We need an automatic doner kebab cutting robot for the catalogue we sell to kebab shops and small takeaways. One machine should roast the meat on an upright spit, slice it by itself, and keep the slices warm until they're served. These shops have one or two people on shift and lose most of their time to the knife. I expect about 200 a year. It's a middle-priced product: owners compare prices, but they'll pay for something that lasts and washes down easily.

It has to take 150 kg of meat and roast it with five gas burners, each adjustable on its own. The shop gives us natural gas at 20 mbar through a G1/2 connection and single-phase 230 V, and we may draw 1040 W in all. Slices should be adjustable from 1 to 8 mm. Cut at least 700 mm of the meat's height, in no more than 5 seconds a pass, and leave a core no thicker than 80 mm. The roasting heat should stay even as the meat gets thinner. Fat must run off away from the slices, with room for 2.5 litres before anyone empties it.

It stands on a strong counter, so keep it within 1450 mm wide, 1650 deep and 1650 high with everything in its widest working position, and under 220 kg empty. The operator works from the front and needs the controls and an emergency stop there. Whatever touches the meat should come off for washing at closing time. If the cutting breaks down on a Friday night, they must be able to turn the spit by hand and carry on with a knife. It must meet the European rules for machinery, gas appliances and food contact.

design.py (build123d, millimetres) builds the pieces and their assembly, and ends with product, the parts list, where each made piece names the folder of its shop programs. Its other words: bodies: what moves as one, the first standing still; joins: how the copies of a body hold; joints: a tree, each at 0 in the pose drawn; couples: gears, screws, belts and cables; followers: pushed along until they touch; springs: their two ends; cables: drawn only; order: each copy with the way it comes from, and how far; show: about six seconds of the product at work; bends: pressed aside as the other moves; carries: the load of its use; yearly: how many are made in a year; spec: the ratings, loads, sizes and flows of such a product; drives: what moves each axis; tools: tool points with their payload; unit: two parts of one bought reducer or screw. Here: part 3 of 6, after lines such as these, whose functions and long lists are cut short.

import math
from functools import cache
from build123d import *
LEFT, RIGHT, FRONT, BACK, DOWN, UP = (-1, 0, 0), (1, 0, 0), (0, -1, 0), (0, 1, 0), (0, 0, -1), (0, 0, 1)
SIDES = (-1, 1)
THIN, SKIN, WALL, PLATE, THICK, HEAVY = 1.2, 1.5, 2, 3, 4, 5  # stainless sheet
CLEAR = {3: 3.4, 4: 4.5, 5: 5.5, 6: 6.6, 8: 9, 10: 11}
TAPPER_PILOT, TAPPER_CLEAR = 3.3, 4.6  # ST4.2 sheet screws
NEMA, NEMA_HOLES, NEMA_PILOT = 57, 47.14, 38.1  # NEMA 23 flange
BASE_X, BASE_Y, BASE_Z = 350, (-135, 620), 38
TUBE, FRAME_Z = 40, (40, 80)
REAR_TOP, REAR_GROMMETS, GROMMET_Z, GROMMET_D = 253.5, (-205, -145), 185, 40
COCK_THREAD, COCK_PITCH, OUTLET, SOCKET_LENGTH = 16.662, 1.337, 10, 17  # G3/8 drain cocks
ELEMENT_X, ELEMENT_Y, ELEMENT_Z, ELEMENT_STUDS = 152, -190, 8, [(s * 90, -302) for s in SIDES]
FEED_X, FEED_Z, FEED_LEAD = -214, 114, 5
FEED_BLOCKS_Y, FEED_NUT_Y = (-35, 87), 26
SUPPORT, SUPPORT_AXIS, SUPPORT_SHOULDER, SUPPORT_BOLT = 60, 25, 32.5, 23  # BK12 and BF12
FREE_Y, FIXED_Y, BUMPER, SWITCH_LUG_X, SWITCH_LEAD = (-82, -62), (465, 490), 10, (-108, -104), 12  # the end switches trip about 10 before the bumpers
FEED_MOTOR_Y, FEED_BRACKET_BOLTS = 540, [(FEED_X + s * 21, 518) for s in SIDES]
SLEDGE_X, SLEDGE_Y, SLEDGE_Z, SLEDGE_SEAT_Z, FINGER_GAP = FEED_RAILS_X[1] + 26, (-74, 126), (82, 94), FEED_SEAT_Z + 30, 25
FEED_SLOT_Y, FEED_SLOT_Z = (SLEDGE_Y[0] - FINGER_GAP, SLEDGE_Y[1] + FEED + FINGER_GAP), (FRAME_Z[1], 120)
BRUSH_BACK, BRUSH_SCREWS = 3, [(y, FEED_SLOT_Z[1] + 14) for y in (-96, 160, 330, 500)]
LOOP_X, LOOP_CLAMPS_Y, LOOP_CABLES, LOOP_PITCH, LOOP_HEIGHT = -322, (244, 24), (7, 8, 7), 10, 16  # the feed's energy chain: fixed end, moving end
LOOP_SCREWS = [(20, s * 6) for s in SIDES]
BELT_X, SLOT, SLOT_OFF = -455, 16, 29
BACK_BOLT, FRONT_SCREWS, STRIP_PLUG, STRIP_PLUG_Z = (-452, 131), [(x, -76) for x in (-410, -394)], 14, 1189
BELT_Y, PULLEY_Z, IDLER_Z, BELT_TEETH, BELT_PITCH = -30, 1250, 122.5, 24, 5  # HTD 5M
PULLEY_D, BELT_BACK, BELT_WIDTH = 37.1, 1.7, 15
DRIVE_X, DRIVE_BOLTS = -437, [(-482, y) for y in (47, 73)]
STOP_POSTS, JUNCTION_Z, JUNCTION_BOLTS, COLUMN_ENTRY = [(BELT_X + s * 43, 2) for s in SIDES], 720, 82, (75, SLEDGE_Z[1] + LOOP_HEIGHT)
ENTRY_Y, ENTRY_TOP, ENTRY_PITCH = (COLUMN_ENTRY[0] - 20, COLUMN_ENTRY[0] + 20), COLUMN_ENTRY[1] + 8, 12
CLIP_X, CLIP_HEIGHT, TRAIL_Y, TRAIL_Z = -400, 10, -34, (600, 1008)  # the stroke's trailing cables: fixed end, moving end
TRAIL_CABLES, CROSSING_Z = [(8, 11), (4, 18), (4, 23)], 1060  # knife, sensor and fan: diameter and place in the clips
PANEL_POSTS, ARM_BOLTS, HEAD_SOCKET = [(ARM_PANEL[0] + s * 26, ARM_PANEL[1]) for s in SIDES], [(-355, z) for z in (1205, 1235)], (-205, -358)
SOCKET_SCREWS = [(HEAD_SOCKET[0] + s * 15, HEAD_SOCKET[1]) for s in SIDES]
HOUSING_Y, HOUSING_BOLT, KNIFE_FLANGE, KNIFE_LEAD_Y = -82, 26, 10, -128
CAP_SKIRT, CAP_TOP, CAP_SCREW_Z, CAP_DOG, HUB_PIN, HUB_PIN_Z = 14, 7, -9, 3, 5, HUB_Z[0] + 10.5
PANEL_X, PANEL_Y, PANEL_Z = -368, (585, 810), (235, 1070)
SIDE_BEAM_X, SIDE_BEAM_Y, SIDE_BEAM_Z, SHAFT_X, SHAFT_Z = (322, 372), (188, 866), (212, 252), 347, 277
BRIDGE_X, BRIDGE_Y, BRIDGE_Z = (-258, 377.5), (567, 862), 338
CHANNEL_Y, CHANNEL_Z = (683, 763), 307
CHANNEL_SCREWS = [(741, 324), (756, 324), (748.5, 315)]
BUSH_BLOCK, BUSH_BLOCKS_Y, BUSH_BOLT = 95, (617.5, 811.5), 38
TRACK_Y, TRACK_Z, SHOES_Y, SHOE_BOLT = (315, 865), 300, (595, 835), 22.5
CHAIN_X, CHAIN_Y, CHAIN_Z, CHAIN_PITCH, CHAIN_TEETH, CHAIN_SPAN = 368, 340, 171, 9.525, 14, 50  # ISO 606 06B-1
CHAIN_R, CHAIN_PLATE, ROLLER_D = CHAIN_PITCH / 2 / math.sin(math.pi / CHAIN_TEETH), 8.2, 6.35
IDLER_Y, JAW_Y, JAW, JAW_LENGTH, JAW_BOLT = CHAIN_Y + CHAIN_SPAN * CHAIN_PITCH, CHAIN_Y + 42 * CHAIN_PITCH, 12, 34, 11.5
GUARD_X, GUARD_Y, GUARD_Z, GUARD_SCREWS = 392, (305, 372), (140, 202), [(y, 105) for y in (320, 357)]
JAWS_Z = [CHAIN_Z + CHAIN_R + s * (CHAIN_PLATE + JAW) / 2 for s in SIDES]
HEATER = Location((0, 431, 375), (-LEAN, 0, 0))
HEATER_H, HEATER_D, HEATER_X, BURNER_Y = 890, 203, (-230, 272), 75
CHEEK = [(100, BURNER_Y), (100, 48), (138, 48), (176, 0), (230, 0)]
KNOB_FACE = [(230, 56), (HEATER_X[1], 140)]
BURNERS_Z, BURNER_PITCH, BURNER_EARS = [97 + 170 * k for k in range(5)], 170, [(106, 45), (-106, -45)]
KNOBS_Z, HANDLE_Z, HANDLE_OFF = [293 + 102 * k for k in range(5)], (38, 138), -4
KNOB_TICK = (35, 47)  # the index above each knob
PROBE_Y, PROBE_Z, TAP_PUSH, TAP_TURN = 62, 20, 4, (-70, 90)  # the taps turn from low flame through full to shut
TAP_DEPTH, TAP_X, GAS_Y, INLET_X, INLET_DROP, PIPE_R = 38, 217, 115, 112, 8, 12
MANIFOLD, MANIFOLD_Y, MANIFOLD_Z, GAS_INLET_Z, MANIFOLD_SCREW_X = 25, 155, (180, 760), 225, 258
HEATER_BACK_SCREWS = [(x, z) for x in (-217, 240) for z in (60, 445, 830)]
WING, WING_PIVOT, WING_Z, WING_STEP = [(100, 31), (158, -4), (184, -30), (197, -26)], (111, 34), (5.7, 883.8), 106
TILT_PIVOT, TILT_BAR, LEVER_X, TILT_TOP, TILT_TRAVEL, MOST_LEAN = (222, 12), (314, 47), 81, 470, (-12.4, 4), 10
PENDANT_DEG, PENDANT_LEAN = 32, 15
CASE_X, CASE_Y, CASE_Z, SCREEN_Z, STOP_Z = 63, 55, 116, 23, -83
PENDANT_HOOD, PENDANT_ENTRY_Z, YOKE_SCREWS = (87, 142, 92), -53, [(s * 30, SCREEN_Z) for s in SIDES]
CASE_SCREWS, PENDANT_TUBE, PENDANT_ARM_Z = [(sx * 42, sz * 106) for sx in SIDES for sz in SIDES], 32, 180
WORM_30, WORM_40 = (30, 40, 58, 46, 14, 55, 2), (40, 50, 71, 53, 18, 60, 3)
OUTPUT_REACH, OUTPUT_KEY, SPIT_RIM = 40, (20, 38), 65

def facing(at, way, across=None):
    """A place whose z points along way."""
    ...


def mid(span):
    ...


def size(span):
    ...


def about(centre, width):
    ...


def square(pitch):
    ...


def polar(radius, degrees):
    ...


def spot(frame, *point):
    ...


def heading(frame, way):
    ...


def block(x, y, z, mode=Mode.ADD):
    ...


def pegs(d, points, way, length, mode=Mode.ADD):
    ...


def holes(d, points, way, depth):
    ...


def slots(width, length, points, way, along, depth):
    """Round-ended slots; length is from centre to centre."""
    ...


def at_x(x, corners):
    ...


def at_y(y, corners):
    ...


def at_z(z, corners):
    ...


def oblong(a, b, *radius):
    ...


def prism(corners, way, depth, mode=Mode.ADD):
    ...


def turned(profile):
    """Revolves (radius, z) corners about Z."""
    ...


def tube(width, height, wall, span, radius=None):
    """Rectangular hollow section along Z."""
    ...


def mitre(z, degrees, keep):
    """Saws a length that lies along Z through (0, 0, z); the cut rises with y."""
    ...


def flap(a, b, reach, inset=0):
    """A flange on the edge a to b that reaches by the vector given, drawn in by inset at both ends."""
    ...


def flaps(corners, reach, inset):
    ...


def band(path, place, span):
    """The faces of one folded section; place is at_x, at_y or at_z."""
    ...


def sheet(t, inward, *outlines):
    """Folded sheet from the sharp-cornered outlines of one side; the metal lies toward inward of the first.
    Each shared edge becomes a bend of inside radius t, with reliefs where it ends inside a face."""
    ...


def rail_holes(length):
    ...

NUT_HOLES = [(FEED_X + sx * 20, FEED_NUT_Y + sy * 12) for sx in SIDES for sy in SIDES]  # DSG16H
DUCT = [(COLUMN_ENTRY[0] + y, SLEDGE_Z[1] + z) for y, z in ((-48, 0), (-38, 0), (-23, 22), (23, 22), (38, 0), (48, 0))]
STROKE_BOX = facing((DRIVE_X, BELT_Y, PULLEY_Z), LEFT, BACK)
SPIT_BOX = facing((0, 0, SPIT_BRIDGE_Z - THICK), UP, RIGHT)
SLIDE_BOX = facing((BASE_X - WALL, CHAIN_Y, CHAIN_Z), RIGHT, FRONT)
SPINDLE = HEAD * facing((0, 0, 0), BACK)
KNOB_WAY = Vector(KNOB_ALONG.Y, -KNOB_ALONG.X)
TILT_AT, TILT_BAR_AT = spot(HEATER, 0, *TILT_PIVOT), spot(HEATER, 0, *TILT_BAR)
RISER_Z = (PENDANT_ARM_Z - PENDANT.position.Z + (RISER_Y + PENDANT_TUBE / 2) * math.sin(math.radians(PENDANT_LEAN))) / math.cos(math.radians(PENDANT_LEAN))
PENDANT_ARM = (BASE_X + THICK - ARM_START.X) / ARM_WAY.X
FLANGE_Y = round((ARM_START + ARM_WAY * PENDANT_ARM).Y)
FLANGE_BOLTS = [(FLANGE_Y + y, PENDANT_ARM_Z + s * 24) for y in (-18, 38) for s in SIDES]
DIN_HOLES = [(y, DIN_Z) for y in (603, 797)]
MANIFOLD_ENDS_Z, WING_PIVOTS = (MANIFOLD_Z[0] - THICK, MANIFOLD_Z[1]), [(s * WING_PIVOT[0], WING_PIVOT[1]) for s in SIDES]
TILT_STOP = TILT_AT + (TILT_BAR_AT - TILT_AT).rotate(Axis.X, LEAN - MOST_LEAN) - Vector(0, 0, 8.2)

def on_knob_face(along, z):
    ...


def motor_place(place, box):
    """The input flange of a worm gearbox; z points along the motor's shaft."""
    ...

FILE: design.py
def make_bridge():
    (left, right), (front, back), tab = BRIDGE_X, BRIDGE_Y, about(JAW_Y, JAW_LENGTH + 2)
    side = [(front, BRIDGE_Z), (back, BRIDGE_Z), (back, 214, 3), (tab[1], 214, 3), (tab[1], JAWS_Z[0] - 8, 3), (tab[0], JAWS_Z[0] - 8, 3), (tab[0], 306, 2), (604, 306, 2), (604, 254, 2), (front, 254, 3)]
    with BuildPart() as p:
        sheet(PLATE, DOWN, at_z(BRIDGE_Z, oblong(BRIDGE_X, BRIDGE_Y)), at_x(right, side), flap((left, front, BRIDGE_Z), (left, back, BRIDGE_Z), (0, 0, -70)))
        prism(at_x(right, oblong((775, 840), (253, 299), 2)), LEFT, PLATE, Mode.SUBTRACT)
        holes(CLEAR[6], [(SHAFT_X, y + s * BUSH_BOLT, BRIDGE_Z) for y in BUSH_BLOCKS_Y for s in SIDES], DOWN, PLATE)
        holes(CLEAR[5], [(right, JAW_Y + s * JAW_BOLT, z) for z in JAWS_Z for s in SIDES], LEFT, PLATE)
        holes(CLEAR[5], [(left, y, TRACK_Z + s * SHOE_BOLT) for y in SHOES_Y for s in SIDES], RIGHT, PLATE)
        holes(TAPPER_CLEAR, at_x(right, CHANNEL_SCREWS), LEFT, PLATE)
    return p.part


def make_bridge_channel():
    """Welded under the bridge, it makes a closed box of the span."""
    left, right, top = BRIDGE_X[0] + PLATE, BRIDGE_X[1] - PLATE, BRIDGE_Z - PLATE
    floor, end = at_z(CHANNEL_Z, oblong((left, right), CHANNEL_Y)), right - WALL - 0.2
    legs = [at_y(y, [(left, CHANNEL_Z), (end, CHANNEL_Z), (end, top - 4), (end - 4, top), (left + 4, top), (left, top - 4)]) for y in CHANNEL_Y]
    with BuildPart() as p:
        sheet(WALL, UP, floor, *legs, flap(floor[1], floor[2], (0, 0, top - 4 - CHANNEL_Z), WALL + 0.2))
        holes(TAPPER_PILOT, at_x(right, CHANNEL_SCREWS), LEFT, WALL)
    return p.part


def make_chain_jaw():
    """The lower jaw's two pins stand between the chain's rollers; the upper jaw keeps the chain on them."""
    with BuildPart() as p:
        block((-JAW, 0), about(0, JAW), about(0, JAW_LENGTH))
        holes(5, [(0, 0, s * JAW_BOLT) for s in SIDES], LEFT, JAW)
        holes(3, [(CHAIN_X - BRIDGE_X[1] + PLATE, JAW / 2, s * CHAIN_PITCH / 2) for s in SIDES], FRONT, JAW)
    return p.part


def make_sprocket_guard():
    face = at_x(GUARD_X, oblong(GUARD_Y, GUARD_Z))
    floor, _, roof, front = flaps(face, (BASE_X + THIN - GUARD_X, 0, 0), THIN + 0.2)
    with BuildPart() as p:
        sheet(THIN, LEFT, face, floor, roof, front, flap(floor[2], floor[3], (0, 0, GUARD_SCREWS[0][1] - 9 - GUARD_Z[0])))
        holes(TAPPER_CLEAR, at_x(BASE_X, GUARD_SCREWS), RIGHT, THIN)
    return p.part


def make_idler_bracket():
    x, z, span = CHAIN_X + 16, SIDE_BEAM_Z[0], about(IDLER_Y, 60)
    nip_guard = flap(*[(x, span[0], CHAIN_Z + s * 14) for s in SIDES], (-26, 0, 0))  # keeps fingers from between the chain's runs
    with BuildPart() as p:
        sheet(THICK, DOWN, *band([(SIDE_BEAM_X[0] + 10, z), (x, z), (x, 112)], at_y, span), nip_guard)
        slots(CLEAR[8], 10, [(x, IDLER_Y, CHAIN_Z)], LEFT, BACK, THICK)  # tensions the chain
    return p.part


def make_tilt_stand():
    x, y, z = LEVER_X + 11, TILT_BAR_AT.Y, TILT_AT.Z
    side = [(TILT_AT.Y - 14, BRIDGE_Z), (y + 28, BRIDGE_Z), (y + 28, TILT_TOP), (y - 28, TILT_TOP), (y - 28, TILT_TOP - 25), (TILT_AT.Y - 14, z + 14, 8)]
    with BuildPart() as p:
        sheet(THICK, DOWN, at_z(TILT_TOP, oblong((-x, x), about(y, 56))), at_x(x, side), at_x(-x, side))
        holes(12.2, [(-x, TILT_AT.Y, z)], RIGHT, 2 * x)
        holes(16.2, [(0, y, TILT_TOP)], DOWN, THICK)
    return p.part


def make_tilt_stop():
    with BuildPart() as p:  # the heater can't be pushed over backward
        block((-6, 6), (-6, 6), (BRIDGE_Z, round(TILT_STOP.Z, 1)))
    return p.part


def make_tilt_nut():
    with BuildPart() as p:
        turned([(5, -4), (7.6, -4), (8, -3.6), (8, 0), (11, 0), (11, 13), (10, 14), (5, 14)])  # M10
    return p.part


def make_tilt_pin():
    clip = LEVER_X + 11.1
    half = [(6, clip), (4.5, clip), (4.5, clip + 1.15), (6, clip + 1.15), (6, clip + 4.4), (5.5, clip + 4.9), (0, clip + 4.9)]
    with BuildPart() as p:
        turned([(r, -z) for r, z in half[::-1]] + half)
    return p.part


def make_tilt_lever():
    with BuildPart() as p:
        prism(at_x(0, [(100, 0), (100, -8), (200, -16), (240, -16, 15), (330, 35, 10), (330, 62, 10), (300, 62, 20), (208, 28, 4), (208, 0, 2)]), RIGHT, 6)
        holes(12.5, [(0, *TILT_PIVOT)], RIGHT, 6)
    return p.part


def make_tilt_bar():
    with BuildPart() as p:
        pegs(16, [(0, 0, -LEVER_X)], UP, 2 * LEVER_X)
    return p.part


# ---------------------------------------------------------------- heater

CASE_SPAN = (PLATE, HEATER_H - PLATE)


def heater_plate():
    nose = [(100, 62, 3), (100, 22, 6), (128, 22), *CHEEK[3:]]
    prism(at_z(0, [*nose, *KNOB_FACE, (HEATER_X[1], HEATER_D, 2), (HEATER_X[0], HEATER_D, 2), *[(-c[0], *c[1:]) for c in nose[::-1]]]), UP, PLATE)
    holes(5, at_z(0, WING_PIVOTS), UP, PLATE)


def make_heater_top():
    with BuildPart() as p:
        heater_plate()
    return p.part


def make_heater_bottom():
    with BuildPart() as p:
        heater_plate()
        slots(10, 50, [(x, 150, 0) for x in (-190, -160, -130, -40, 0, 40, 130, 160)], UP, BACK, PLATE)  # burner air
    return p.part


def make_heater_left():
    with BuildPart() as p:
        sheet(THIN, LEFT, *band([(-x, y) for x, y in CHEEK] + [(HEATER_X[0], HEATER_D), (HEATER_X[0] + 22, HEATER_D)], at_z, CASE_SPAN))
        holes(TAPPER_PILOT, at_y(HEATER_D, HEATER_BACK_SCREWS[:3]), FRONT, THIN)
    return p.part


def make_heater_right(ticks=True):
    with BuildPart() as p:
        sheet(THIN, RIGHT, *band([*CHEEK, *KNOB_FACE, (HEATER_X[1], HEATER_D), (HEATER_X[1] - 40, HEATER_D)], at_z, CASE_SPAN))
        holes(16, [on_knob_face(0, z) for z in KNOBS_Z], -KNOB_WAY, THIN)
        holes(CLEAR[6], [on_knob_face(HANDLE_OFF, z) for z in HANDLE_Z], -KNOB_WAY, THIN)
        holes(10, [on_knob_face(36, 52)], -KNOB_WAY, THIN)
        holes(TAPPER_PILOT, at_y(HEATER_D, HEATER_BACK_SCREWS[3:]), FRONT, THIN)
        holes(CLEAR[4], [(MANIFOLD_SCREW_X, HEATER_D, z + 17) for z in MANIFOLD_ENDS_Z], FRONT, THIN)
        holes(8.2, [(CHEEK[0][0], PROBE_Y, z + PROBE_Z) for z in BURNERS_Z], RIGHT, THIN)  # thermocouples
        if ticks:
            slots(0.3, size(KNOB_TICK), [on_knob_face(0, z + mid(KNOB_TICK)) for z in KNOBS_Z], -KNOB_WAY, UP, 0.3)
    return p.part


def make_heater_back():
    with BuildPart() as p:
        prism(at_y(0, oblong((HEATER_X[0] + 4, 248), (PLATE + 1, HEATER_H - PLATE - 1), 3)), BACK, 1)
        holes(TAPPER_CLEAR, at_y(0, HEATER_BACK_SCREWS), BACK, 1)
        holes(24, [(TAP_X, 0, GAS_INLET_Z)], BACK, 1)
        slots(12, 120, [(s * (LEVER_X + 3), 0, 0) for s in SIDES], BACK, UP, 1)
        slots(8, 110, [(x, 0, z + 20 * k) for x in (-80, 80) for z in (150, 760) for k in range(4)], BACK, RIGHT, 1)
    return p.part


def make_burner_frame():
    with BuildPart() as p:
        prism(at_y(0, oblong((-116, 116), CASE_SPAN)), BACK, SKIN)
        for z in BURNERS_Z:
            prism(at_y(0, oblong((-88, 88), about(z, 132), 2)), BACK, SKIN, Mode.SUBTRACT)
        holes(TAPPER_PILOT, [(x, 0, z + dz) for z in BURNERS_Z for x, dz in BURNER_EARS], BACK, SKIN)
    return p.part


def make_burner_rib():
    with BuildPart() as p:
        sheet(1, UP, *band([(0, -8), (-9, -8), (-9, 8), (0, 8)], at_x, (-98, 98)))
    return p.part


def wing(side):
    path, (low, top) = [(side * x, y) for x, y in WING], WING_Z
    along = (Vector(path[1]) - Vector(path[0])).normalized()
    behind, step = Vector(-along.Y, along.X) * side, low + WING_STEP
    leg = tuple(Vector(path[0]) + along * 34)[:2]
    root = [(*path[0], low), (*leg, low), (*leg, step), (*path[1], step), (*path[1], top), (*path[0], top)]
    tab_end = tuple(Vector(path[0]) + along * 16)[:2]
    tabs = [[(*c, 5) if k > 1 else c for k, c in enumerate(flap((*path[0], z), (*tab_end, z), behind * 15))] for z in WING_Z]
    sheet(THIN, behind, root, *band(path[1:], at_z, (step, top)), *tabs)
    holes(5.3, [(side * WING_PIVOT[0], WING_PIVOT[1], low)], UP, top)


def make_left_wing():
    with BuildPart() as p:
        wing(-1)
    return p.part


def make_right_wing():
    with BuildPart() as p:
        wing(1)
    return p.part


def make_manifold():
    with BuildPart() as p:
        tube(MANIFOLD, MANIFOLD, WALL, MANIFOLD_Z)
        holes(8, [(0, -MANIFOLD / 2, z) for z in KNOBS_Z], BACK, WALL)
        holes(14, [(0, MANIFOLD / 2, GAS_INLET_Z)], FRONT, WALL)
    return p.part


def make_manifold_end():
    left, front, back = TAP_X - MANIFOLD / 2 - 2, MANIFOLD_Y - MANIFOLD / 2 - 2, HEATER_D - THIN
    plate = [(left, front, 3), (MANIFOLD_SCREW_X - 20, front), (MANIFOLD_SCREW_X + 9, front + 30), (MANIFOLD_SCREW_X + 9, back), (MANIFOLD_SCREW_X - 12, back), (MANIFOLD_SCREW_X - 12, front + 29, 3), (left, front + 29, 3)]
    with BuildPart() as p:
        sheet(THICK, UP, at_z(0, plate), flap(*at_z(0, plate[3:5]), (0, 0, 26)))
        holes(4, [(MANIFOLD_SCREW_X, back, 17)], FRONT, THICK)
    return p.part


INLET_FLATS, INLET_FLATS_Z = 18, 46  # to hold against the hose's nut


def make_gas_inlet():
    with BuildPart() as p:  # G1/2 male
        turned([(6.5, 0), (9.5, 0), (9.5, 2), (10.475, 3), (10.475, 56), (9, 56), (9, 59), (10.475, 59), (10.475, 73), (9.3, 74), (6.5, 74)])
        for s in SIDES:
            block((-11, 11), (s * INLET_FLATS / 2, s * 11), about(INLET_FLATS_Z, 12), Mode.SUBTRACT)
    return p.part


def pipe_route(k):
    """Burner k's pipe from its tap: the run, the rise and the run to the injector."""
    start, riser = TAP_X - 26, 163 if k == 0 else 138
    return start - riser, BURNERS_Z[k] - INLET_DROP - KNOBS_Z[k], riser - INLET_X + 6


def gas_pipe(k):
    run, rise, last = pipe_route(k)  # copper 6 x 1
    with BuildPart() as p:
        with BuildLine() as path:
            if rise:
                FilletPolyline((0, 0, 0), (-run, 0, 0), (-run, 0, rise), (-run - last, 0, rise), radius=PIPE_R)
            else:
                Line((0, 0, 0), (-run - last, 0, 0))
        with BuildSketch(Plane.YZ):
            Circle(3)
            Circle(2, mode=Mode.SUBTRACT)
        sweep(path=path.line)
    return p.part


def make_long_pipe():
    return gas_pipe(0)


def make_middle_pipe():
    return gas_pipe(1)


def make_short_pipe():
    return gas_pipe(2)


def make_straight_pipe():
    return gas_pipe(3)


# ---------------------------------------------------------------- pendant


def make_pendant_case():
    face = at_y(0, oblong((-CASE_X, CASE_X), (-CASE_Z, CASE_Z)))
    walls = flaps(face, (0, CASE_Y, 0), THIN + 0.2)
    with BuildPart() as p:
        sheet(THIN, BACK, face, *walls, flap(*walls[0][2:], (0, 0, 17), 4), flap(*walls[2][2:], (0, 0, -17), 4))
        prism(at_y(0, oblong(about(0, 93), about(SCREEN_Z, 119), 1)), BACK, THIN, Mode.SUBTRACT)
        holes(22.3, [(0, 0, STOP_Z)], BACK, THIN)  # 22 mm button
        holes(TAPPER_PILOT, at_y(CASE_Y, CASE_SCREWS), FRONT, THIN)
    return p.part


def make_pendant_hood():
    y, low, (x, top, deep) = CASE_Y + WALL, -CASE_Z - 2, PENDANT_HOOD
    back = at_y(y, oblong((-x, x), (low, top)))
    shields = [[(s * x, y, low), (s * x, y, top - 3), (s * (x + 10), y - deep, top - 3), (s * (x + 10), y - deep, low - 18, 8), (s * (x + 5), y - deep / 2, low - 18, 30)] for s in SIDES]
    roof = [(2 - x, y, top), (x - 2, y, top), (x + 10, y - deep - 4.5, top), (-x - 10, y - deep - 4.5, top)]
    with BuildPart() as p:
        sheet(WALL, FRONT, back, *shields, roof, flap(roof[2], roof[3], (0, 0, -14)))
        holes(TAPPER_CLEAR, at_y(y, CASE_SCREWS), FRONT, WALL)
        holes(18, [(0, y, PENDANT_ENTRY_Z)], FRONT, WALL)
    return p.part


def make_heat_screen():
    top = PENDANT_HOOD[1]
    with BuildPart() as p:
        prism(at_y(0, [(-22, top - 28, 3), (82, top - 28, 3), (82, top + 20, 3), (2, top + 20, 3), (-22, top - 8)]), BACK, WALL)
    return p.part


def make_panel_yoke():
    with BuildPart() as p:
        sheet(SKIN, RIGHT, *band([(-52, THIN), (-52, 44 + SKIN), (52, 44 + SKIN), (52, THIN)], at_z, about(SCREEN_Z, 24)))
        holes(CLEAR[4], at_y(44, YOKE_SCREWS), BACK, SKIN)
    return p.part


def make_pendant_riser():
    with BuildPart() as p:
        tube(PENDANT_TUBE, PENDANT_TUBE, SKIN, (RISER_Z - 36, 40))
        holes(18, [(0, -PENDANT_TUBE / 2, PENDANT_ENTRY_Z)], BACK, SKIN)  # cable way
        holes(18, [(0, PENDANT_TUBE / 2, RISER_Z)], FRONT, SKIN)
    return p.part


def make_pendant_arm():
    with BuildPart() as p:
        tube(PENDANT_TUBE - 2, PENDANT_TUBE - 2, SKIN, (-40, PENDANT_ARM + 40))
        mitre(0, PENDANT_LEAN, Keep.TOP)
        split(bisect_by=Plane((0, 0, PENDANT_ARM), BACK, (-math.cos(math.radians(PENDANT_DEG)), 0, -math.sin(math.radians(PENDANT_DEG)))), keep=Keep.TOP)
    return p.part


def make_pendant_post():
    with BuildPart() as p:  # carries the pendant's arm down to the frame
        prism(at_x(0, oblong((FLANGE_Y - 40, FLANGE_Y + 47), (FRAME_Z[1], SIDE_BEAM_Z[0] - 0.5))), LEFT, 8)
        holes(6, at_x(0, FLANGE_BOLTS), LEFT, 8)
        holes(22, [(0, FLANGE_Y + 3, PENDANT_ARM_Z)], LEFT, 8)
    return p.part


def make_pendant_flange():
    with BuildPart() as p:
        prism(at_x(0, oblong((FLANGE_Y - 40, FLANGE_Y + 50), about(PENDANT_ARM_Z, 64), 5)), RIGHT, THICK)
        holes(CLEAR[6], at_x(0, FLANGE_BOLTS), RIGHT, THICK)
        holes(18, [(0, FLANGE_Y + 3, PENDANT_ARM_Z)], RIGHT, THICK)
    return p.part


# ---------------------------------------------------------------- standard parts

CAP_HEAD, BUTTON_HEAD = {3: 5.5, 4: 7, 5: 8.5, 6: 10, 8: 13}, {4: (7.6, 2.2), 5: (9.5, 2.75), 6: (10.5, 3.3), 8: (14, 4.4)}
FLATS, HEX_HEAD, NUT_HEIGHT, THIN_NUT = {4: 7, 5: 8, 6: 10, 8: 13, 10: 16, 12: 18, 16: 24}, {5: 3.5, 6: 4, 8: 5.3, 12: 7.5}, {4: 3.2, 5: 4.7, 6: 5.2, 8: 6.8, 10: 8.4}, {5: 2.7, 8: 4, 10: 5, 12: 6, 16: 8}


def hexagon(flats, z, height, mode=Mode.ADD):
    prism(at_z(z, [polar(flats / math.sqrt(3), 60 * k) for k in range(6)]), UP, height, mode)


@cache
def cap_screw(d, length):
    with BuildPart() as p:
        turned([(0, -length), (d / 2, -length), (d / 2, 0), (CAP_HEAD[d] / 2, 0), (CAP_HEAD[d] / 2, d), (0, d)])
        hexagon(0.8 * d, d / 2, d, Mode.SUBTRACT)
    return p.part


@cache
def button_screw(d, length):
    across, high = BUTTON_HEAD[d]
    with BuildPart() as p:
        turned([(0, -length), (d / 2, -length), (d / 2, 0), (across / 2, 0), (across / 2, 0.15 * high), (0.42 * across, 0.6 * high), (0.22 * across, high), (0, high)])
    return p.part


@cache
def hex_bolt(d, length):
    with BuildPart() as p:
        hexagon(FLATS[d], 0, HEX_HEAD[d])
        pegs(d, [(0, 0, 0)], DOWN, length)
    return p.part


@cache
def sheet_screw(length):
    with BuildPart() as p:
        turned([(0, -length), (0.4, -length), (2.1, 3.4 - length), (2.1, 0), (4, 0), (4, 2), (2.6, 3.4), (0, 3.4)])
    return p.part


@cache
def stud(d, length):
    """Set screws and threaded rod."""
    with BuildPart() as p:
        pegs(d, [(0, 0, 0)], DOWN, length)
    return p.part


def dowel(d, length):
    with BuildPart() as p:
        pegs(d, [(0, 0, 0)], UP, length)
    return p.part


@cache
def ring(bore, outside, height):
    with BuildPart() as p:
        turned(oblong((bore / 2, outside / 2), (0, height)))
    return p.part


@cache
def nut(d, thin=False):
    with BuildPart() as p:
        hexagon(FLATS[d], 0, (THIN_NUT if thin else NUT_HEIGHT)[d])
        holes(d, [(0, 0, 0)], UP, d)
    return p.part


def lock_nut(d):
    with BuildPart() as p:
        hexagon(FLATS[d], 0, NUT_HEIGHT[d])
        turned([(0, NUT_HEIGHT[d]), (0.47 * FLATS[d], NUT_HEIGHT[d]), (0.4 * FLATS[d], NUT_HEIGHT[d] + 0.3 * d), (0, NUT_HEIGHT[d] + 0.3 * d)])
        holes(d, [(0, 0, 0)], UP, 2 * d)
    return p.part


def dome_nut():
    with BuildPart() as p:
        hexagon(13, 0, 6.4)
        turned([(0, 6.4), (6.1, 6.4), (6.1, 16, 6), (0, 16)])
        holes(8, [(0, 0, 0)], UP, 9.6)
    return p.part


def e_clip(groove, outside, thickness):
    with BuildPart() as p:
        turned(oblong((groove / 2, outside / 2), (0, thickness)))
        block((0, outside), about(0, 0.8 * groove), (0, thickness), Mode.SUBTRACT)
    return p.part


def circlip(groove, width, thickness):
    """DIN 471; pliers spread it by its lugs, and it goes on along the shaft."""
    r = groove / 2
    with BuildPart() as p:
        turned(oblong((r, r + width), (0, thickness)))
        block((r + 0.1, r + 1.9 * width), (-2.2 * width, 2.2 * width), (0, thickness))
        block((0, 2 * groove), about(0, 0.6 * width), (0, thickness), Mode.SUBTRACT)
        holes(0.8 * width, [(r + width, s * 1.25 * width, 0) for s in SIDES], UP, thickness)
    return p.part


def dog_screw():
    with BuildPart() as p:  # ISO 4028 M6 x 8; origin at the thread's inner end
        turned([(0, -CAP_DOG), (2, -CAP_DOG), (2, 0), (3, 0), (3, 8 - CAP_DOG), (0, 8 - CAP_DOG)])
        hexagon(3, 6 - CAP_DOG, 2, Mode.SUBTRACT)
    return p.part


def inner_ring(bore, outside, width):
    return ring(bore, bore + 0.32 * (outside - bore), width)


def outer_ring(bore, outside, width):
    return ring(bore + 0.32 * (outside - bore) + 0.2, outside, width)


def ball(d):
    with BuildPart() as p:
        Sphere(d / 2)
    return p.part


B6001, B6005, B688, B32005 = (12, 28, 8), (25, 47, 12), (8, 16, 5), (25, 47, 15)


# ---------------------------------------------------------------- bought units, drawn to their catalogue sizes

MOTOR_FLANGE, MOTOR_SHAFT = 5, 21


@cache
def motor_case(length, shaft=8, brake=0):
    """NEMA 23; the shaft points along +z from the flange."""
    half, corner = NEMA / 2, 13.5
    with BuildPart() as p:
        prism(at_z(0, oblong((-half, half), (-half, half), 4)), DOWN, MOTOR_FLANGE)
        prism(at_z(-MOTOR_FLANGE, [(half, corner), (corner, half), (-corner, half), (-half, corner), (-half, -corner), (-corner, -half), (corner, -half), (half, -corner)]), DOWN, length - MOTOR_FLANGE)
        pegs(NEMA_PILOT, [(0, 0, 0)], UP, 1.6)
        if brake:
            pegs(54, [(0, 0, -length)], DOWN, brake)
        holes(CLEAR[4], at_z(0, square(NEMA_HOLES)), DOWN, MOTOR_FLANGE)
        holes(36, [(0, 0, -10)], DOWN, length - 20)
        holes(shaft + 0.06, [(0, 0, 2)], DOWN, length - 1)
    return p.part


@cache
def motor_rotor(length, shaft=8, reach=MOTOR_SHAFT):
    with BuildPart() as p:
        turned([(0, 3.5 - length), (shaft / 2, 3.5 - length), (shaft / 2, 10.1 - length), (17.6, 10.1 - length), (17.6, -10.1), (shaft / 2, -10.1), (shaft / 2, reach), (0, reach)])
        block((-5, 5), (shaft / 2 - 0.5, 5), (3, reach), Mode.SUBTRACT)
    return p.part


@cache
def worm_case(box):
    """The output points along +z from the mounting face; the worm lies along x."""
    centres, half, thick, bolts, shaft, spigot, high = box
    worm = (0, centres, -thick / 2)
    with BuildPart() as p:
        prism(at_z(0, [(-half, -half, 14), (half, -half, 14), (half, centres + 27, 4), (-half, centres + 27, 4)]), DOWN, thick)
        prism(at_x(half, oblong(about(centres, NEMA), about(-thick / 2, NEMA), 4)), RIGHT, 15)
        pegs(spigot, [(0, 0, 0)], UP, high)
        holes(2 * centres - 16, [(0, 0, 10 - thick / 2)], DOWN, 20)
        holes(shaft + 12.06, [(0, 0, high)], DOWN, thick + high)
        holes(16.06, [(-25, *worm[1:])], RIGHT, half + 37)
        holes(10, [(half, *worm[1:])], RIGHT, 15)
        holes(NEMA_PILOT + 0.1, [(half + 15, *worm[1:])], LEFT, 2)
        holes(6, at_z(0, square(bolts)), DOWN, 12)
        holes(4, [(half + 15, centres + y, z - thick / 2) for y, z in square(NEMA_HOLES)], LEFT, 10)
    return p.part


@cache
def worm(box):
    """In the motor's frame, with a D bore for its shaft."""
    with BuildPart() as p:
        pegs(16, [(0, 0, 3.1)], UP, box[1] + 36.8)
        holes(8, [(0, 0, 3.1)], UP, MOTOR_SHAFT - 2)
        block((-2.5, 2.5), (3.5, 5), (3.1, MOTOR_SHAFT + 1.1))
    return p.part


@cache
def worm_wheel(box, reach=0):
    """With an output shaft of that reach, or else hollow; both have a keyway."""
    centres, _, thick, _, shaft, *_ = box
    with BuildPart() as p:
        pegs(shaft + 12, [(0, 0, -0.2)], DOWN, thick - 0.7)
        pegs(2 * centres - 17, [(0, 0, 9.9 - thick / 2)], DOWN, 19.8)
        if reach:
            pegs(shaft, [(0, 0, -0.2)], UP, reach + 0.2)
            slots(5, size(OUTPUT_KEY) - 5, [(0, shaft / 2, mid(OUTPUT_KEY))], FRONT, UP, 3)
        else:
            holes(shaft, [(0, 0, 0)], DOWN, thick)
            block((-3, 3), (0, shaft / 2 + 2.8), (-thick, 0), Mode.SUBTRACT)
    return p.part


def shaft_key(width, span, top):
    """DIN 6885 A, along z, with its back at y = top."""
    with BuildPart() as p:
        with BuildSketch(Plane.XZ.offset(-top)):
            with Locations((0, mid(span))):
                SlotOverall(size(span), width, rotation=90)
        extrude(amount=width)
    return p.part


def rail_section(width, height, play=0):
    half = [(width / 2 + play, 0), (width / 2 + play, 0.3 * height + play), (0.36 * width + play, 0.45 * height + play), (0.36 * width + play, 0.6 * height - play),
            (width / 2 + play, 0.75 * height - play), (width / 2 + play, height + play)]
    return half + [(-x, y) for x, y in half[::-1]]


def profile_rail(width, height, length, screw, sunk):
    with BuildPart() as p:
        prism(at_z(0, rail_section(width, height)), UP, length)
        holes(CLEAR[screw], [(0, height, z) for z in rail_holes(length)], FRONT, height)
        holes(CAP_HEAD[screw] + 0.6, [(0, height, z) for z in rail_holes(length)], FRONT, sunk)
    return p.part

def feed_block():
    with BuildPart() as p:  # HGH20CA
        block((-22, 22), (4.6, 30), about(0, 77.5))
        prism(at_z(-40, rail_section(20, 17.5, 0.03)), UP, 80, Mode.SUBTRACT)
        holes(5, [(sx * 16, 30, sz * 18) for sx in SIDES for sz in SIDES], FRONT, 7)
    return p.part


def stroke_block():
    with BuildPart() as p:  # HGW15CC
        block((-15, 15), (4.3, 24), about(0, 61.4))
        block((-23.5, 23.5), (17, 24), about(0, 39.4))
        prism(at_z(-40, rail_section(15, 15, 0.03)), UP, 80, Mode.SUBTRACT)
        holes(CLEAR[4], [(sx * 19, 24, sz * 15) for sx in SIDES for sz in SIDES], FRONT, 7)
    return p.part


def ball_screw():
    front, back, thread = FREE_Y[1], FIXED_Y[0], FIXED_Y[1] + 13
    with BuildPart() as p:
        turned([(0, front - 13), (5, front - 13), (5, front), (8, front), (8, back), (6, back), (6, thread), (5, thread), (5, 517), (0, 517)])
        block((-5, 5), (4.5, 6), (thread + 1, 517), Mode.SUBTRACT)
    return p.part


def support(span, bolts, cover=0):
    """A bearing block of the ball screw, along z."""
    with BuildPart() as p:
        block(about(0, SUPPORT), (-SUPPORT_AXIS, SUPPORT_SHOULDER - SUPPORT_AXIS), span)
        block((-17, 17), (-17, 18), (span[0], span[1] + cover))
        holes(18.06, [(0, 0, span[0])], UP, size(span) + cover)
        holes(24.06, [(0, 0, span[0] + 2.98)], UP, size(span) + cover - 5.96)
        holes(CLEAR[6], [(x - FEED_X, -SUPPORT_AXIS, y) for x, y in bolts], BACK, SUPPORT_SHOULDER)
    return p.part


def support_core(bore, span):
    """The inner rings and spacers of such a block."""
    with BuildPart() as p:
        turned([(bore / 2, span[0]), (9, span[0]), (9, span[0] + 3), (12, span[0] + 3), (12, span[1] - 3), (9, span[1] - 3), (9, span[1]), (bore / 2, span[1])])
    return p.part


def bumper():
    with BuildPart() as p:
        turned([(0, -10), (3, -10), (3, 0), (10, 0), (10, BUMPER - 1), (9, BUMPER), (0, BUMPER)])
    return p.part


def brush():
    lifted = [(SLEDGE_Y[0] - 0.2, 0), *[(y, z + SKIN + 0.8) for y, z in [(SLEDGE_Y[0] - 0.2, SLEDGE_Z[1])] + [(y + (y - COLUMN_ENTRY[0]) / 20, z) for y, z in DUCT[1:-1]]], (SLEDGE_Y[1] + 0.2, SLEDGE_Z[1] + SKIN + 0.8), (SLEDGE_Y[1] + 0.2, 0)]
    along, top = about(mid(FEED_SLOT_Y), size(FEED_SLOT_Y) + 10), FEED_SLOT_Z[1]
    with BuildPart() as p:
        block((-3, -SKIN), along, (FEED_SLOT_Z[0] - 2, top))
        prism(at_x(0, lifted), LEFT, 6, Mode.SUBTRACT)
        block((-BRUSH_BACK, 0), along, (top, top + 21))
        holes(TAPPER_CLEAR, at_x(0, BRUSH_SCREWS), LEFT, BRUSH_BACK)
    return p.part


def ball_nut():
    with BuildPart() as p:
        block((-26, 26), (-20, 20), (-20, 20))
        prism(at_z(20, oblong((-24, 24), (-20, 20), 14)), UP, 10)
        holes(16.1, [(0, 0, -20)], UP, 50)
        holes(CLEAR[5], [(x - FEED_X, 20, y - FEED_NUT_Y) for x, y in NUT_HOLES], FRONT, 40)
    return p.part


def coupling():
    with BuildPart() as p:
        turned([(5, 0), (12.5, 0), (12.5, 30), (4, 30), (4, 13), (5, 13)])
        holes(4, [(0, 12.5, z) for z in (6, 24)], FRONT, 12.5)
    return p.part


def toothed_wheel(bore):
    with BuildPart() as p:
        pegs(PULLEY_D, [(0, 0, -8.5)], UP, 17)
        holes(3.1, [(*polar(PULLEY_D / 2 - 0.6, 360 / BELT_TEETH * (k + 0.5)), -8.5) for k in range(BELT_TEETH)], UP, 17)
        pegs(44, [(0, 0, -9.7), (0, 0, 8.5)], UP, 1.2)
        if bore == WORM_30[4]:
            pegs(28, [(0, 0, 9.7)], UP, 11.3)
            holes(5, [(0, 14, 15.5)], FRONT, 14)
            block((-2.5, 2.5), (0, bore / 2 + 2.3), (-10, 22), Mode.SUBTRACT)
        else:
            holes(22.1, [(0, 0, -2.05)], UP, 4.1)
        holes(bore, [(0, 0, -10)], UP, 32)
    return p.part


def idler_core(half):
    """The inner ring and spacers of an idler's bearing."""
    with BuildPart() as p:
        turned([(4.1, -half), (8, -half), (8, -2), (11, -2), (11, 2), (8, 2), (8, half), (4.1, half)])
    return p.part


def toothed_belt():
    with BuildPart() as p:
        with BuildSketch():
            SlotCenterToCenter(PULLEY_Z - IDLER_Z, PULLEY_D + 2 * BELT_BACK)
            SlotCenterToCenter(PULLEY_Z - IDLER_Z, PULLEY_D, mode=Mode.SUBTRACT)
        extrude(amount=BELT_WIDTH / 2, both=True)
    return p.part


def sprocket(bore):
    with BuildPart() as p:
        pegs(2 * CHAIN_R + 3.5, [(0, 0, -2.65)], UP, 5.3)
        holes(ROLLER_D + 0.1, [(*polar(CHAIN_R, 90 + 360 / CHAIN_TEETH * k), -2.65) for k in range(CHAIN_TEETH)], UP, 5.3)
        if bore == WORM_30[4]:
            pegs(28, [(0, 0, 2.65)], UP, 15)
            holes(5, [(0, 14, 12)], FRONT, 14)
            block((-2.5, 2.5), (0, bore / 2 + 2.3), (-3, 19), Mode.SUBTRACT)
        else:
            holes(22.1, [(0, 0, -2.05)], UP, 4.1)
        holes(bore, [(0, 0, -3)], UP, 22)
    return p.part


def roller_chain():
    span = CHAIN_SPAN * CHAIN_PITCH
    half = [Vector(span / 2 - k * CHAIN_PITCH, CHAIN_R) for k in range(CHAIN_SPAN)] + [Vector(-span / 2, 0) + Vector(polar(CHAIN_R, 90 + 360 / CHAIN_TEETH * k)) for k in range(CHAIN_TEETH // 2)]
    pins = half + [-pin for pin in half]
    links = [facing((a + b) / 2, UP, b - a) for a, b in zip(pins, pins[1:] + pins[:1])]
    with BuildPart() as p:
        with BuildSketch(*[Plane(link * Pos(0, 0, z)) for k, link in enumerate(links) for z in ((-4.2, 2.9), (-5.5, 4.2))[k % 2]]):
            Polygon(*[(sx * x, sy * y) for sx, sy, way in ((1, 1, 1), (-1, 1, -1), (-1, -1, 1), (1, -1, -1)) for x, y in ((8.6, 1.7), (6.4, CHAIN_PLATE / 2))[::way]], align=None)
        extrude(amount=1.3)
        pegs(ROLLER_D, [pin - Vector(0, 0, 2.9) for pin in pins], UP, 5.8)
    return p.part


def proximity_switch():
    """M8; the sensing face is z = 0."""
    return stud(8, 34)


def foot_base():
    with BuildPart() as p:
        turned([(0, 0), (40, 0), (40, 6), (22.4, 6), (11, 20), (6, 20), (6, 8), (0, 8)])
        holes(CLEAR[6], [(s * 32, 0, 0) for s in SIDES], UP, 6)  # for screws into the counter
    return p.part


def ball_knob():
    with BuildPart() as p:
        with Locations((0, 0, 11)):
            Sphere(12.5)
        block((-9, 9), (-9, 9), (-2, 0), Mode.SUBTRACT)
        holes(6, [(0, 0, 0)], UP, 13)
    return p.part


def wing_screw():
    with BuildPart() as p:
        pegs(6, [(0, 0, 0)], UP, 22)
        pegs(11, [(0, 0, 20)], UP, 7)
        prism(at_y(-3.5, oblong((-15, 15), (25, 39), 6)), BACK, 7)
    return p.part


def star_screw():
    with BuildPart() as p:
        pegs(50, [(0, 0, 98)], UP, 16)
        holes(14, [(*polar(28, 360 / 7 * k), 98) for k in range(7)], UP, 16)
        turned([(0, 0), (3.5, 0), (5, 1.5), (5, 84), (10, 84), (10, 98), (0, 98)])
    return p.part


def filter_fan(frame, thick, bolts, body=0, depth=45):
    with BuildPart() as p:
        prism(at_z(0, oblong(about(0, frame), about(0, frame), 3)), UP, thick)
        if body:
            block(about(0, body), about(0, body), (-depth, 0))
        slots(frame / 16, 0.5 * frame, [(0, frame / 9 * k, thick) for k in range(-2, 3)], DOWN, RIGHT, thick + depth)
        holes(TAPPER_CLEAR, at_z(0, square(bolts)), UP, thick)
    return p.part


@cache
def device(width, length, depth, bolts):
    """A driver or supply on its base plate."""
    with BuildPart() as p:
        block(about(0, width), about(0, bolts + 12), (0, 2))
        block(about(0, width), about(0, length), (2, depth))
        holes(CLEAR[4], [(0, s * bolts / 2, 0) for s in SIDES], UP, 2)
    return p.part


def din_rail():
    half = [(13.5, 0), (13.5, 6.5), (17.5, 6.5), (17.5, 7.5), (12.5, 7.5), (12.5, 1)]  # EN 60715 TH35
    with BuildPart() as p:
        prism(at_x(-105, half + [(-y, z) for y, z in half[::-1]]), RIGHT, 210)
        holes(CLEAR[4], [(s * size([y for y, _ in DIN_HOLES]) / 2, 0, 0) for s in SIDES], UP, 1)
    return p.part


def din_device(width, depth):
    half = [(17.5, 7.5), (17.5, 6.5), (17, 6.5), (18, 3), (42, 3), (42, 0.7 * depth), (22, 0.7 * depth), (22, depth)]
    with BuildPart() as p:
        prism(at_x(-width / 2, half + [(-y, z) for y, z in half[::-1]]), RIGHT, width)
    return p.part


def earth_lug():
    with BuildPart() as p:
        pegs(8, [(0, 0, 0)], UP, 0.8)
        block((-2, 2), (-8, 0), (0, 0.8))
        block((-2, 2), (-15, -8), (0, 4))
        holes(4.3, [(0, 0, 0)], UP, 0.8)
    return p.part


def switch_handle():
    with BuildPart() as p:
        prism(at_z(0, oblong((-24, 24), (-24, 24), 4)), UP, 6)
        pegs(30, [(0, 0, 6)], UP, 8)
        prism(at_z(14, oblong((-4, 4), (-19, 19), 3)), UP, 14)
        pegs(22, [(0, 0, 0)], DOWN, 14)
    return p.part


def switch_body():
    with BuildPart() as p:
        block((-24, 24), (-24, 24), (-42, 0))
        holes(22, [(0, 0, 0)], DOWN, 14)
    return p.part


def gland():
    with BuildPart() as p:
        hexagon(20, 0, 5)
        turned([(4.2, -11), (8, -11), (8, 5), (9.5, 5), (9.5, 18), (7, 22), (4.2, 22)])
        holes(8.4, [(0, 0, 0)], UP, 5)
    return p.part


def gland_nut():
    with BuildPart() as p:
        hexagon(22, 0, 5)
        holes(16, [(0, 0, 0)], UP, 5)
    return p.part


def gasket(a, b, width, thickness):
    """A sponge strip laid round inside this outline, at its free thickness."""
    with BuildPart() as p:
        block(a, b, (0, thickness))
        block(about(mid(a), size(a) - 2 * width), about(mid(b), size(b) - 2 * width), (0, thickness), Mode.SUBTRACT)
    return p.part


def edge_seal(a, b):
    """A sponge channel on the rim of a box with this outline, at its free thickness."""
    ring_at = lambda off: (about(mid(a), size(a) + 2 * off), about(mid(b), size(b) + 2 * off))
    with BuildPart() as p:
        block(*ring_at(2), (-2.5, 3))
        block(*ring_at(0), (-2.5, 0), Mode.SUBTRACT)
        block(*ring_at(-THIN), (-2.5, 3))
        block(*ring_at(-THIN - 2), (-2.5, 3), Mode.SUBTRACT)
    return p.part


COCK_STEM = facing((0, 0, SOCKET_LENGTH + 14), BACK, UP)


def cock_body():
    """In its socket's frame; a hose tail of 13."""
    start, end = SOCKET_LENGTH, SOCKET_LENGTH + 28
    with BuildPart() as p:
        hexagon(19, start, end - start)
        pegs(COCK_THREAD, [(0, 0, start)], DOWN, 9)
        turned([(0, end), (6, end), (6, end + 8), (6.8, end + 8), (6, end + 15), (6.8, end + 15), (5.6, end + 22), (0, end + 22)])
        pegs(20, [COCK_STEM.position], BACK, 13)
        holes(8, [(0, 0, 0)], UP, end + 22)
        holes(12.06, [spot(COCK_STEM, 0, 0, -7)], BACK, 20)
        with Locations(COCK_STEM * Pos(0, 0, 9.5)):
            Cylinder(8.5, 3.1, arc_size=180, align=(Align.CENTER, Align.MIN, Align.CENTER), mode=Mode.SUBTRACT)
    return p.part


def cock_plug():
    """Along its stem, shut; the lug stops it at both ends of its quarter turn."""
    with BuildPart() as p:
        pegs(12, [(0, 0, -6.95)], UP, 23.95)
        prism(at_z(14, oblong((-5, 5), (-35, 0), 4)), UP, 3)
        with Locations((0, 0, 9.5)):
            Cylinder(8.4, 3, arc_size=90, align=(Align.MIN, Align.MIN, Align.CENTER))
        holes(8, [(0, -6, 0)], BACK, 12)
    return p.part


def square_plug():
    half = STRIP_PLUG / 2
    with BuildPart() as p:
        prism(at_y(0, oblong(about(0, STRIP_PLUG + 2), about(0, STRIP_PLUG + 2), 1)), FRONT, SKIN)
        prism(at_z(0.1 - half, [(s * x, y) for s in SIDES for x, y in ((half - 0.1, 0), (half - 0.1, THICK), (half + 0.4, THICK), (half - 0.6, THICK + 3))[::s]]), UP, STRIP_PLUG - 0.2)
        block((1.2 - half, half - 1.2), (0, THICK + 3), (-half, half), Mode.SUBTRACT)
    return p.part


def head_socket():
    with BuildPart() as p:
        prism(at_z(0, oblong((-20, 20), (-11, 11), 8)), UP, 3)
        pegs(16, [(0, 0, -16)], UP, 27)
        holes(TAPPER_CLEAR, [(x - HEAD_SOCKET[0], 0, 0) for x, _ in SOCKET_SCREWS], UP, 3)
    return p.part


def head_plug():
    with BuildPart() as p:
        turned([(8, 4), (10.5, 4), (10.5, 18), (9, 18), (9, 39, 4), (0, 39), (0, 11), (8, 11)])
        pegs(14, [(0, 0, 30)], BACK, 30)
    return p.part


def angle_sensor():
    with BuildPart() as p:
        turned([(0, 0), (8, 0), (8, -18), (4, -18), (4, -25), (0, -25)])
    return p.part


def sensor_plug():
    with BuildPart() as p:
        turned([(4, -19), (5, -19), (5, -40), (3, -48), (2.1, -48), (2.1, -25), (4, -25)])
    return p.part


def knurled_nut():
    return ring(4, 16, 4)


def shaft_seal(shaft, outside):
    """7 wide; its lip is drawn 0.3 into the shaft, its rim 0.1 into the housing."""
    r = shaft / 2
    with BuildPart() as p:
        turned([(r + 1, 0), (outside / 2 + 0.1, 0), (outside / 2 + 0.1, 7), (r + 1, 7), (r + 1, 5), (r - 0.3, 3.5), (r + 1, 2)])
    return p.part


def collar_wiper():
    with BuildPart() as p:  # its lip is drawn 0.3 into the hub, its rim 0.3 into the collar
        turned([(32.3, 7), (32.3, 11), (24.7, 13.5), (24.7, 12.3), (30, 9.6), (30.6, 7)])
    return p.part


def loop_holes(pitch):
    return [(d, pitch * (1 - k)) for k, d in enumerate(LOOP_CABLES)]


def cable_clamp():
    with BuildPart() as p:
        block((-17, 26), (-12, 12), (0, LOOP_HEIGHT + 7))
        for d, x in loop_holes(LOOP_PITCH):
            holes(d, [(x, -12, LOOP_HEIGHT)], BACK, 24)
        holes(CLEAR[4], at_z(0, LOOP_SCREWS), UP, LOOP_HEIGHT + 7)
    return p.part


def entry_grommet():
    with BuildPart() as p:
        block((-4, 4), ENTRY_Y, (SLEDGE_Z[1], ENTRY_TOP))
        for d, y in loop_holes(ENTRY_PITCH):
            holes(d, [(-4, COLUMN_ENTRY[0] + y, COLUMN_ENTRY[1])], RIGHT, 8)
    return p.part


def trail_clip():
    with BuildPart() as p:
        block((-6, 26), (-6, 6), (0, CLIP_HEIGHT))
        for d, x in TRAIL_CABLES:
            holes(d, [(x, -6, CLIP_HEIGHT / 2)], BACK, 12)
        holes(CLEAR[4], [(0, 0, 0)], UP, CLIP_HEIGHT)
    return p.part


def grommet(t, d=GROMMET_D):
    r = d / 2
    with BuildPart() as p:
        turned([(r - 3, 2), (r + 2, 2), (r + 2, 0), (r, 0), (r, -t), (r + 0.8, -t), (r - 0.5, -t - 2.5), (r - 3, -t - 2.5)])
    return p.part


def entry_place(k):
    """Where cable k passes a grommet: six in a ring, and one in the middle."""
    return polar(10 * (k < 6), 60 * k)


def sealing_grommet():
    with BuildPart() as p:  # its membranes close round each cable
        add(grommet(THIN))
        pegs(GROMMET_D - 6, [(0, 0, 0)], UP, 2)
        holes(8, [(*entry_place(k), 0) for k in range(7)], UP, 2)
    return p.part


def radiant_box():
    """In the heater's frame, at the height of its middle."""
    face = BURNER_Y + SKIN
    with BuildPart() as p:
        block((-95, 95), (face, 128), (-74, 74))
        for x, z in BURNER_EARS:
            block(about(x * 0.96, 22), (face, face + SKIN), about(z, 20))
        pegs(14, [(95, GAS_Y, -INLET_DROP)], RIGHT, INLET_X - 95)
        block((-86, 86), (face, 91), (-64, 64), Mode.SUBTRACT)
        block((-82, 82), (91, 126), (-60, 60), Mode.SUBTRACT)
        holes(6, [(INLET_X, GAS_Y, -INLET_DROP)], LEFT, 6)
        holes(3, [(INLET_X, GAS_Y, -INLET_DROP)], LEFT, 40)
        holes(TAPPER_CLEAR, at_y(face, BURNER_EARS), BACK, SKIN)
    return p.part


def radiant_plaque():
    with BuildPart() as p:
        block((-86, 86), (79, 91), (-64, 64))
        holes(2, at_y(79, square(60)), BACK, 12)
    return p.part


def radiant_screen():
    pitch, wire = 14, 1.1
    with BuildPart() as p:
        with BuildSketch(Plane.XZ.offset(-78.8)):
            with Locations(Rot(0, 0, 45), Rot(0, 0, -45)):
                with GridLocations(pitch / math.sqrt(2), 0, 21, 1):
                    Rectangle(wire, 230)
            Rectangle(170, 126, mode=Mode.INTERSECT)
            add(Rectangle(172, 128, mode=Mode.PRIVATE) - Rectangle(168, 124, mode=Mode.PRIVATE))
        extrude(amount=0.8)
    return p.part


TAP = facing((TAP_X, GAS_Y, 0), KNOB_WAY, UP)


def tap_body():
    """In the heater's frame, at the height of its spindle."""
    centre, face = Vector(TAP_X, GAS_Y, 0), MANIFOLD_Y - MANIFOLD / 2
    with BuildPart() as p:
        pegs(22, [centre - KNOB_WAY * 13], KNOB_WAY, 33)
        pegs(14, [centre], BACK, face - GAS_Y)
        pegs(12, [centre], LEFT, 32)
        block(about(TAP_X, MANIFOLD + 6), (face - 4, face + MANIFOLD - 4), (-9, 9))
        block(about(TAP_X, MANIFOLD), (face, face + MANIFOLD), (-9, 9), Mode.SUBTRACT)
        holes(12.06, [centre - KNOB_WAY * 11], KNOB_WAY, 27)
        holes(6.06, [centre], KNOB_WAY, 20)
        with Locations(TAP):
            with Locations((0, 0, 13 - TAP_PUSH / 2)):
                Cylinder(8.5, 4.1 + TAP_PUSH, arc_size=180, align=(Align.CENTER, Align.MIN, Align.CENTER), mode=Mode.SUBTRACT)
        holes(4, [centre], BACK, 30)
        holes(4, [centre], LEFT, 32)
        holes(6, [centre - Vector(32, 0, 0)], RIGHT, 6)
    return p.part


def tap_plug():
    """Along its spindle, at full flame. A quarter turn shuts the side port; turned the other way, the small port gives the low flame. The lug stops both."""
    inlet = heading(TAP.inverse(), BACK)
    with BuildPart() as p:
        turned([(2, -7), (6, -7), (6, 15.9), (3, 15.9), (3, 35), (0, 35), (0, 2 + TAP_PUSH), (2, 2 + TAP_PUSH)])
        with Locations(Location((0, 0, 13), (0, 0, -TAP_TURN[0]))):
            Cylinder(8.4, 4, arc_size=180 - size(TAP_TURN), align=(Align.MIN, Align.MIN, Align.CENTER))
        holes(4, [(0, 0, 0), (0, 0, TAP_PUSH - 0.5)], inlet, 12)
        holes(1, [(0, 0, 0)], inlet.rotate(Axis.Z, -TAP_TURN[0]), 12)
        block((-4, 4), (2, 4), (22, 35), Mode.SUBTRACT)
    return p.part


def thermocouple():
    """In the heater's frame, from the cheek's face; its cranked tip stands in the flame, 4 before the screen."""
    with BuildPart() as p:
        pegs(8, [(0, 0, 0)], RIGHT, 16)
        pegs(12, [(0, 0, 0)], LEFT, 3)
        pegs(6, [(0, 0, 0)], LEFT, 15)
        pegs(3, [(-12, 0, 0)], polar(1, 135), 16.5)
    return p.part


def gas_knob():
    face = TAP_DEPTH + TAP_PUSH + 2  # room to push it in for lighting
    with BuildPart() as p:
        turned([(0, 25), (6, 25), (6, face), (31, face), (31, face + 5), (28, face + 8), (0, face + 8)])
        prism(at_y(-6.5, [(-27, face + 8), (27, face + 8), (24, face + 22, 4), (-24, face + 22, 4)]), BACK, 13)
        holes(6, [(0, 0, 25)], UP, 10)
        block((-3, 3), (2, 4), (25, 35))
    return p.part


def pull_handle():
    half = size(HANDLE_Z) / 2
    with BuildPart() as p:
        prism(at_y(-10, [(-half - 10, 0), (9 - half, 0), (17 - half, 28, 6), (half - 17, 28, 6), (half - 9, 0), (half + 10, 0), (half - 2, 42, 10), (2 - half, 42, 10)]), BACK, 20)
        holes(6, [(s * half, 0, 0) for s in SIDES], UP, 12)
    return p.part


def touch_panel():
    with BuildPart() as p:
        prism(at_y(0, oblong((-52, 52), (-65, 65), 3)), FRONT, 6)
        block((-46, 46), (0, 44), (-59, 59))
        block((-33, 33), (-6, -4), (-48, 44), Mode.SUBTRACT)
        holes(4, [(x, 44, 0) for x, _ in YOKE_SCREWS], FRONT, 8)
    return p.part


def touch_glass():
    with BuildPart() as p:
        block((-33, 33), (-5.5, -4), (-48, 44))
    return p.part


def stop_button():
    with BuildPart() as p:
        turned([(0, -14), (11, -14), (11, 1), (14.5, 1), (14.5, 9), (11, 9), (11, 14), (19, 15), (19, 22, 3), (0, 25)])
    return p.part


def stop_plate():
    with BuildPart() as p:
        prism(at_z(0, oblong((-19, 19), (-21, 27), 2)), UP, 1)
        holes(22.3, [(0, 0, 0)], UP, 1)
    return p.part


def stop_contacts():
    with BuildPart() as p:
        pegs(28, [(0, 0, 0)], DOWN, 14)
        block((-15, 15), (-13, 13), (-44, -14))
        holes(22, [(0, 0, 0)], DOWN, 14)
    return p.part


def mains_plug():
    with BuildPart() as p:
        turned([(0, 0), (6, 0), (7, 18), (18.5, 32), (18.5, 52), (0, 52)])
        pegs(4.8, [(s * 9.5, 0, 52) for s in SIDES], UP, 19)  # CEE 7/7
    return p.part


def heating_plate():
    with BuildPart() as p:
        block((-130, 130), about(ELEMENT_STUDS[0][1], 130), (-8, 0))
        holes(CLEAR[5], at_z(0, ELEMENT_STUDS), DOWN, 8)
    return p.part


# ---------------------------------------------------------------- assembly


def copies(piece, places):
    return [place * piece for place in places]


def heads(points, way):
    """Places for screws and nuts that bear at these points and stand out along way."""
    return [facing(point, way) for point in points]


def flange_screws(motor):
    return [motor * facing((x, y, -MOTOR_FLANGE), DOWN) for x, y in square(NEMA_HOLES)]


def on_panel(y, z):
    return facing((PANEL_X, y, z), LEFT, FRONT)


def on_heater(places):
    return [HEATER * place for place in places]


FEED_MOTOR = facing((FEED_X, FEED_MOTOR_Y, FEED_Z), FRONT, RIGHT)
STROKE_MOTOR, SPIT_MOTOR, SLIDE_MOTOR = motor_place(STROKE_BOX, WORM_30), motor_place(SPIT_BOX, WORM_40), motor_place(SLIDE_BOX, WORM_30)
KNIFE_MOTOR, PULLEY_AT = SPINDLE * Pos(0, 0, HOUSING_Y), STROKE_BOX * Pos(0, 0, DRIVE_X - BELT_X)
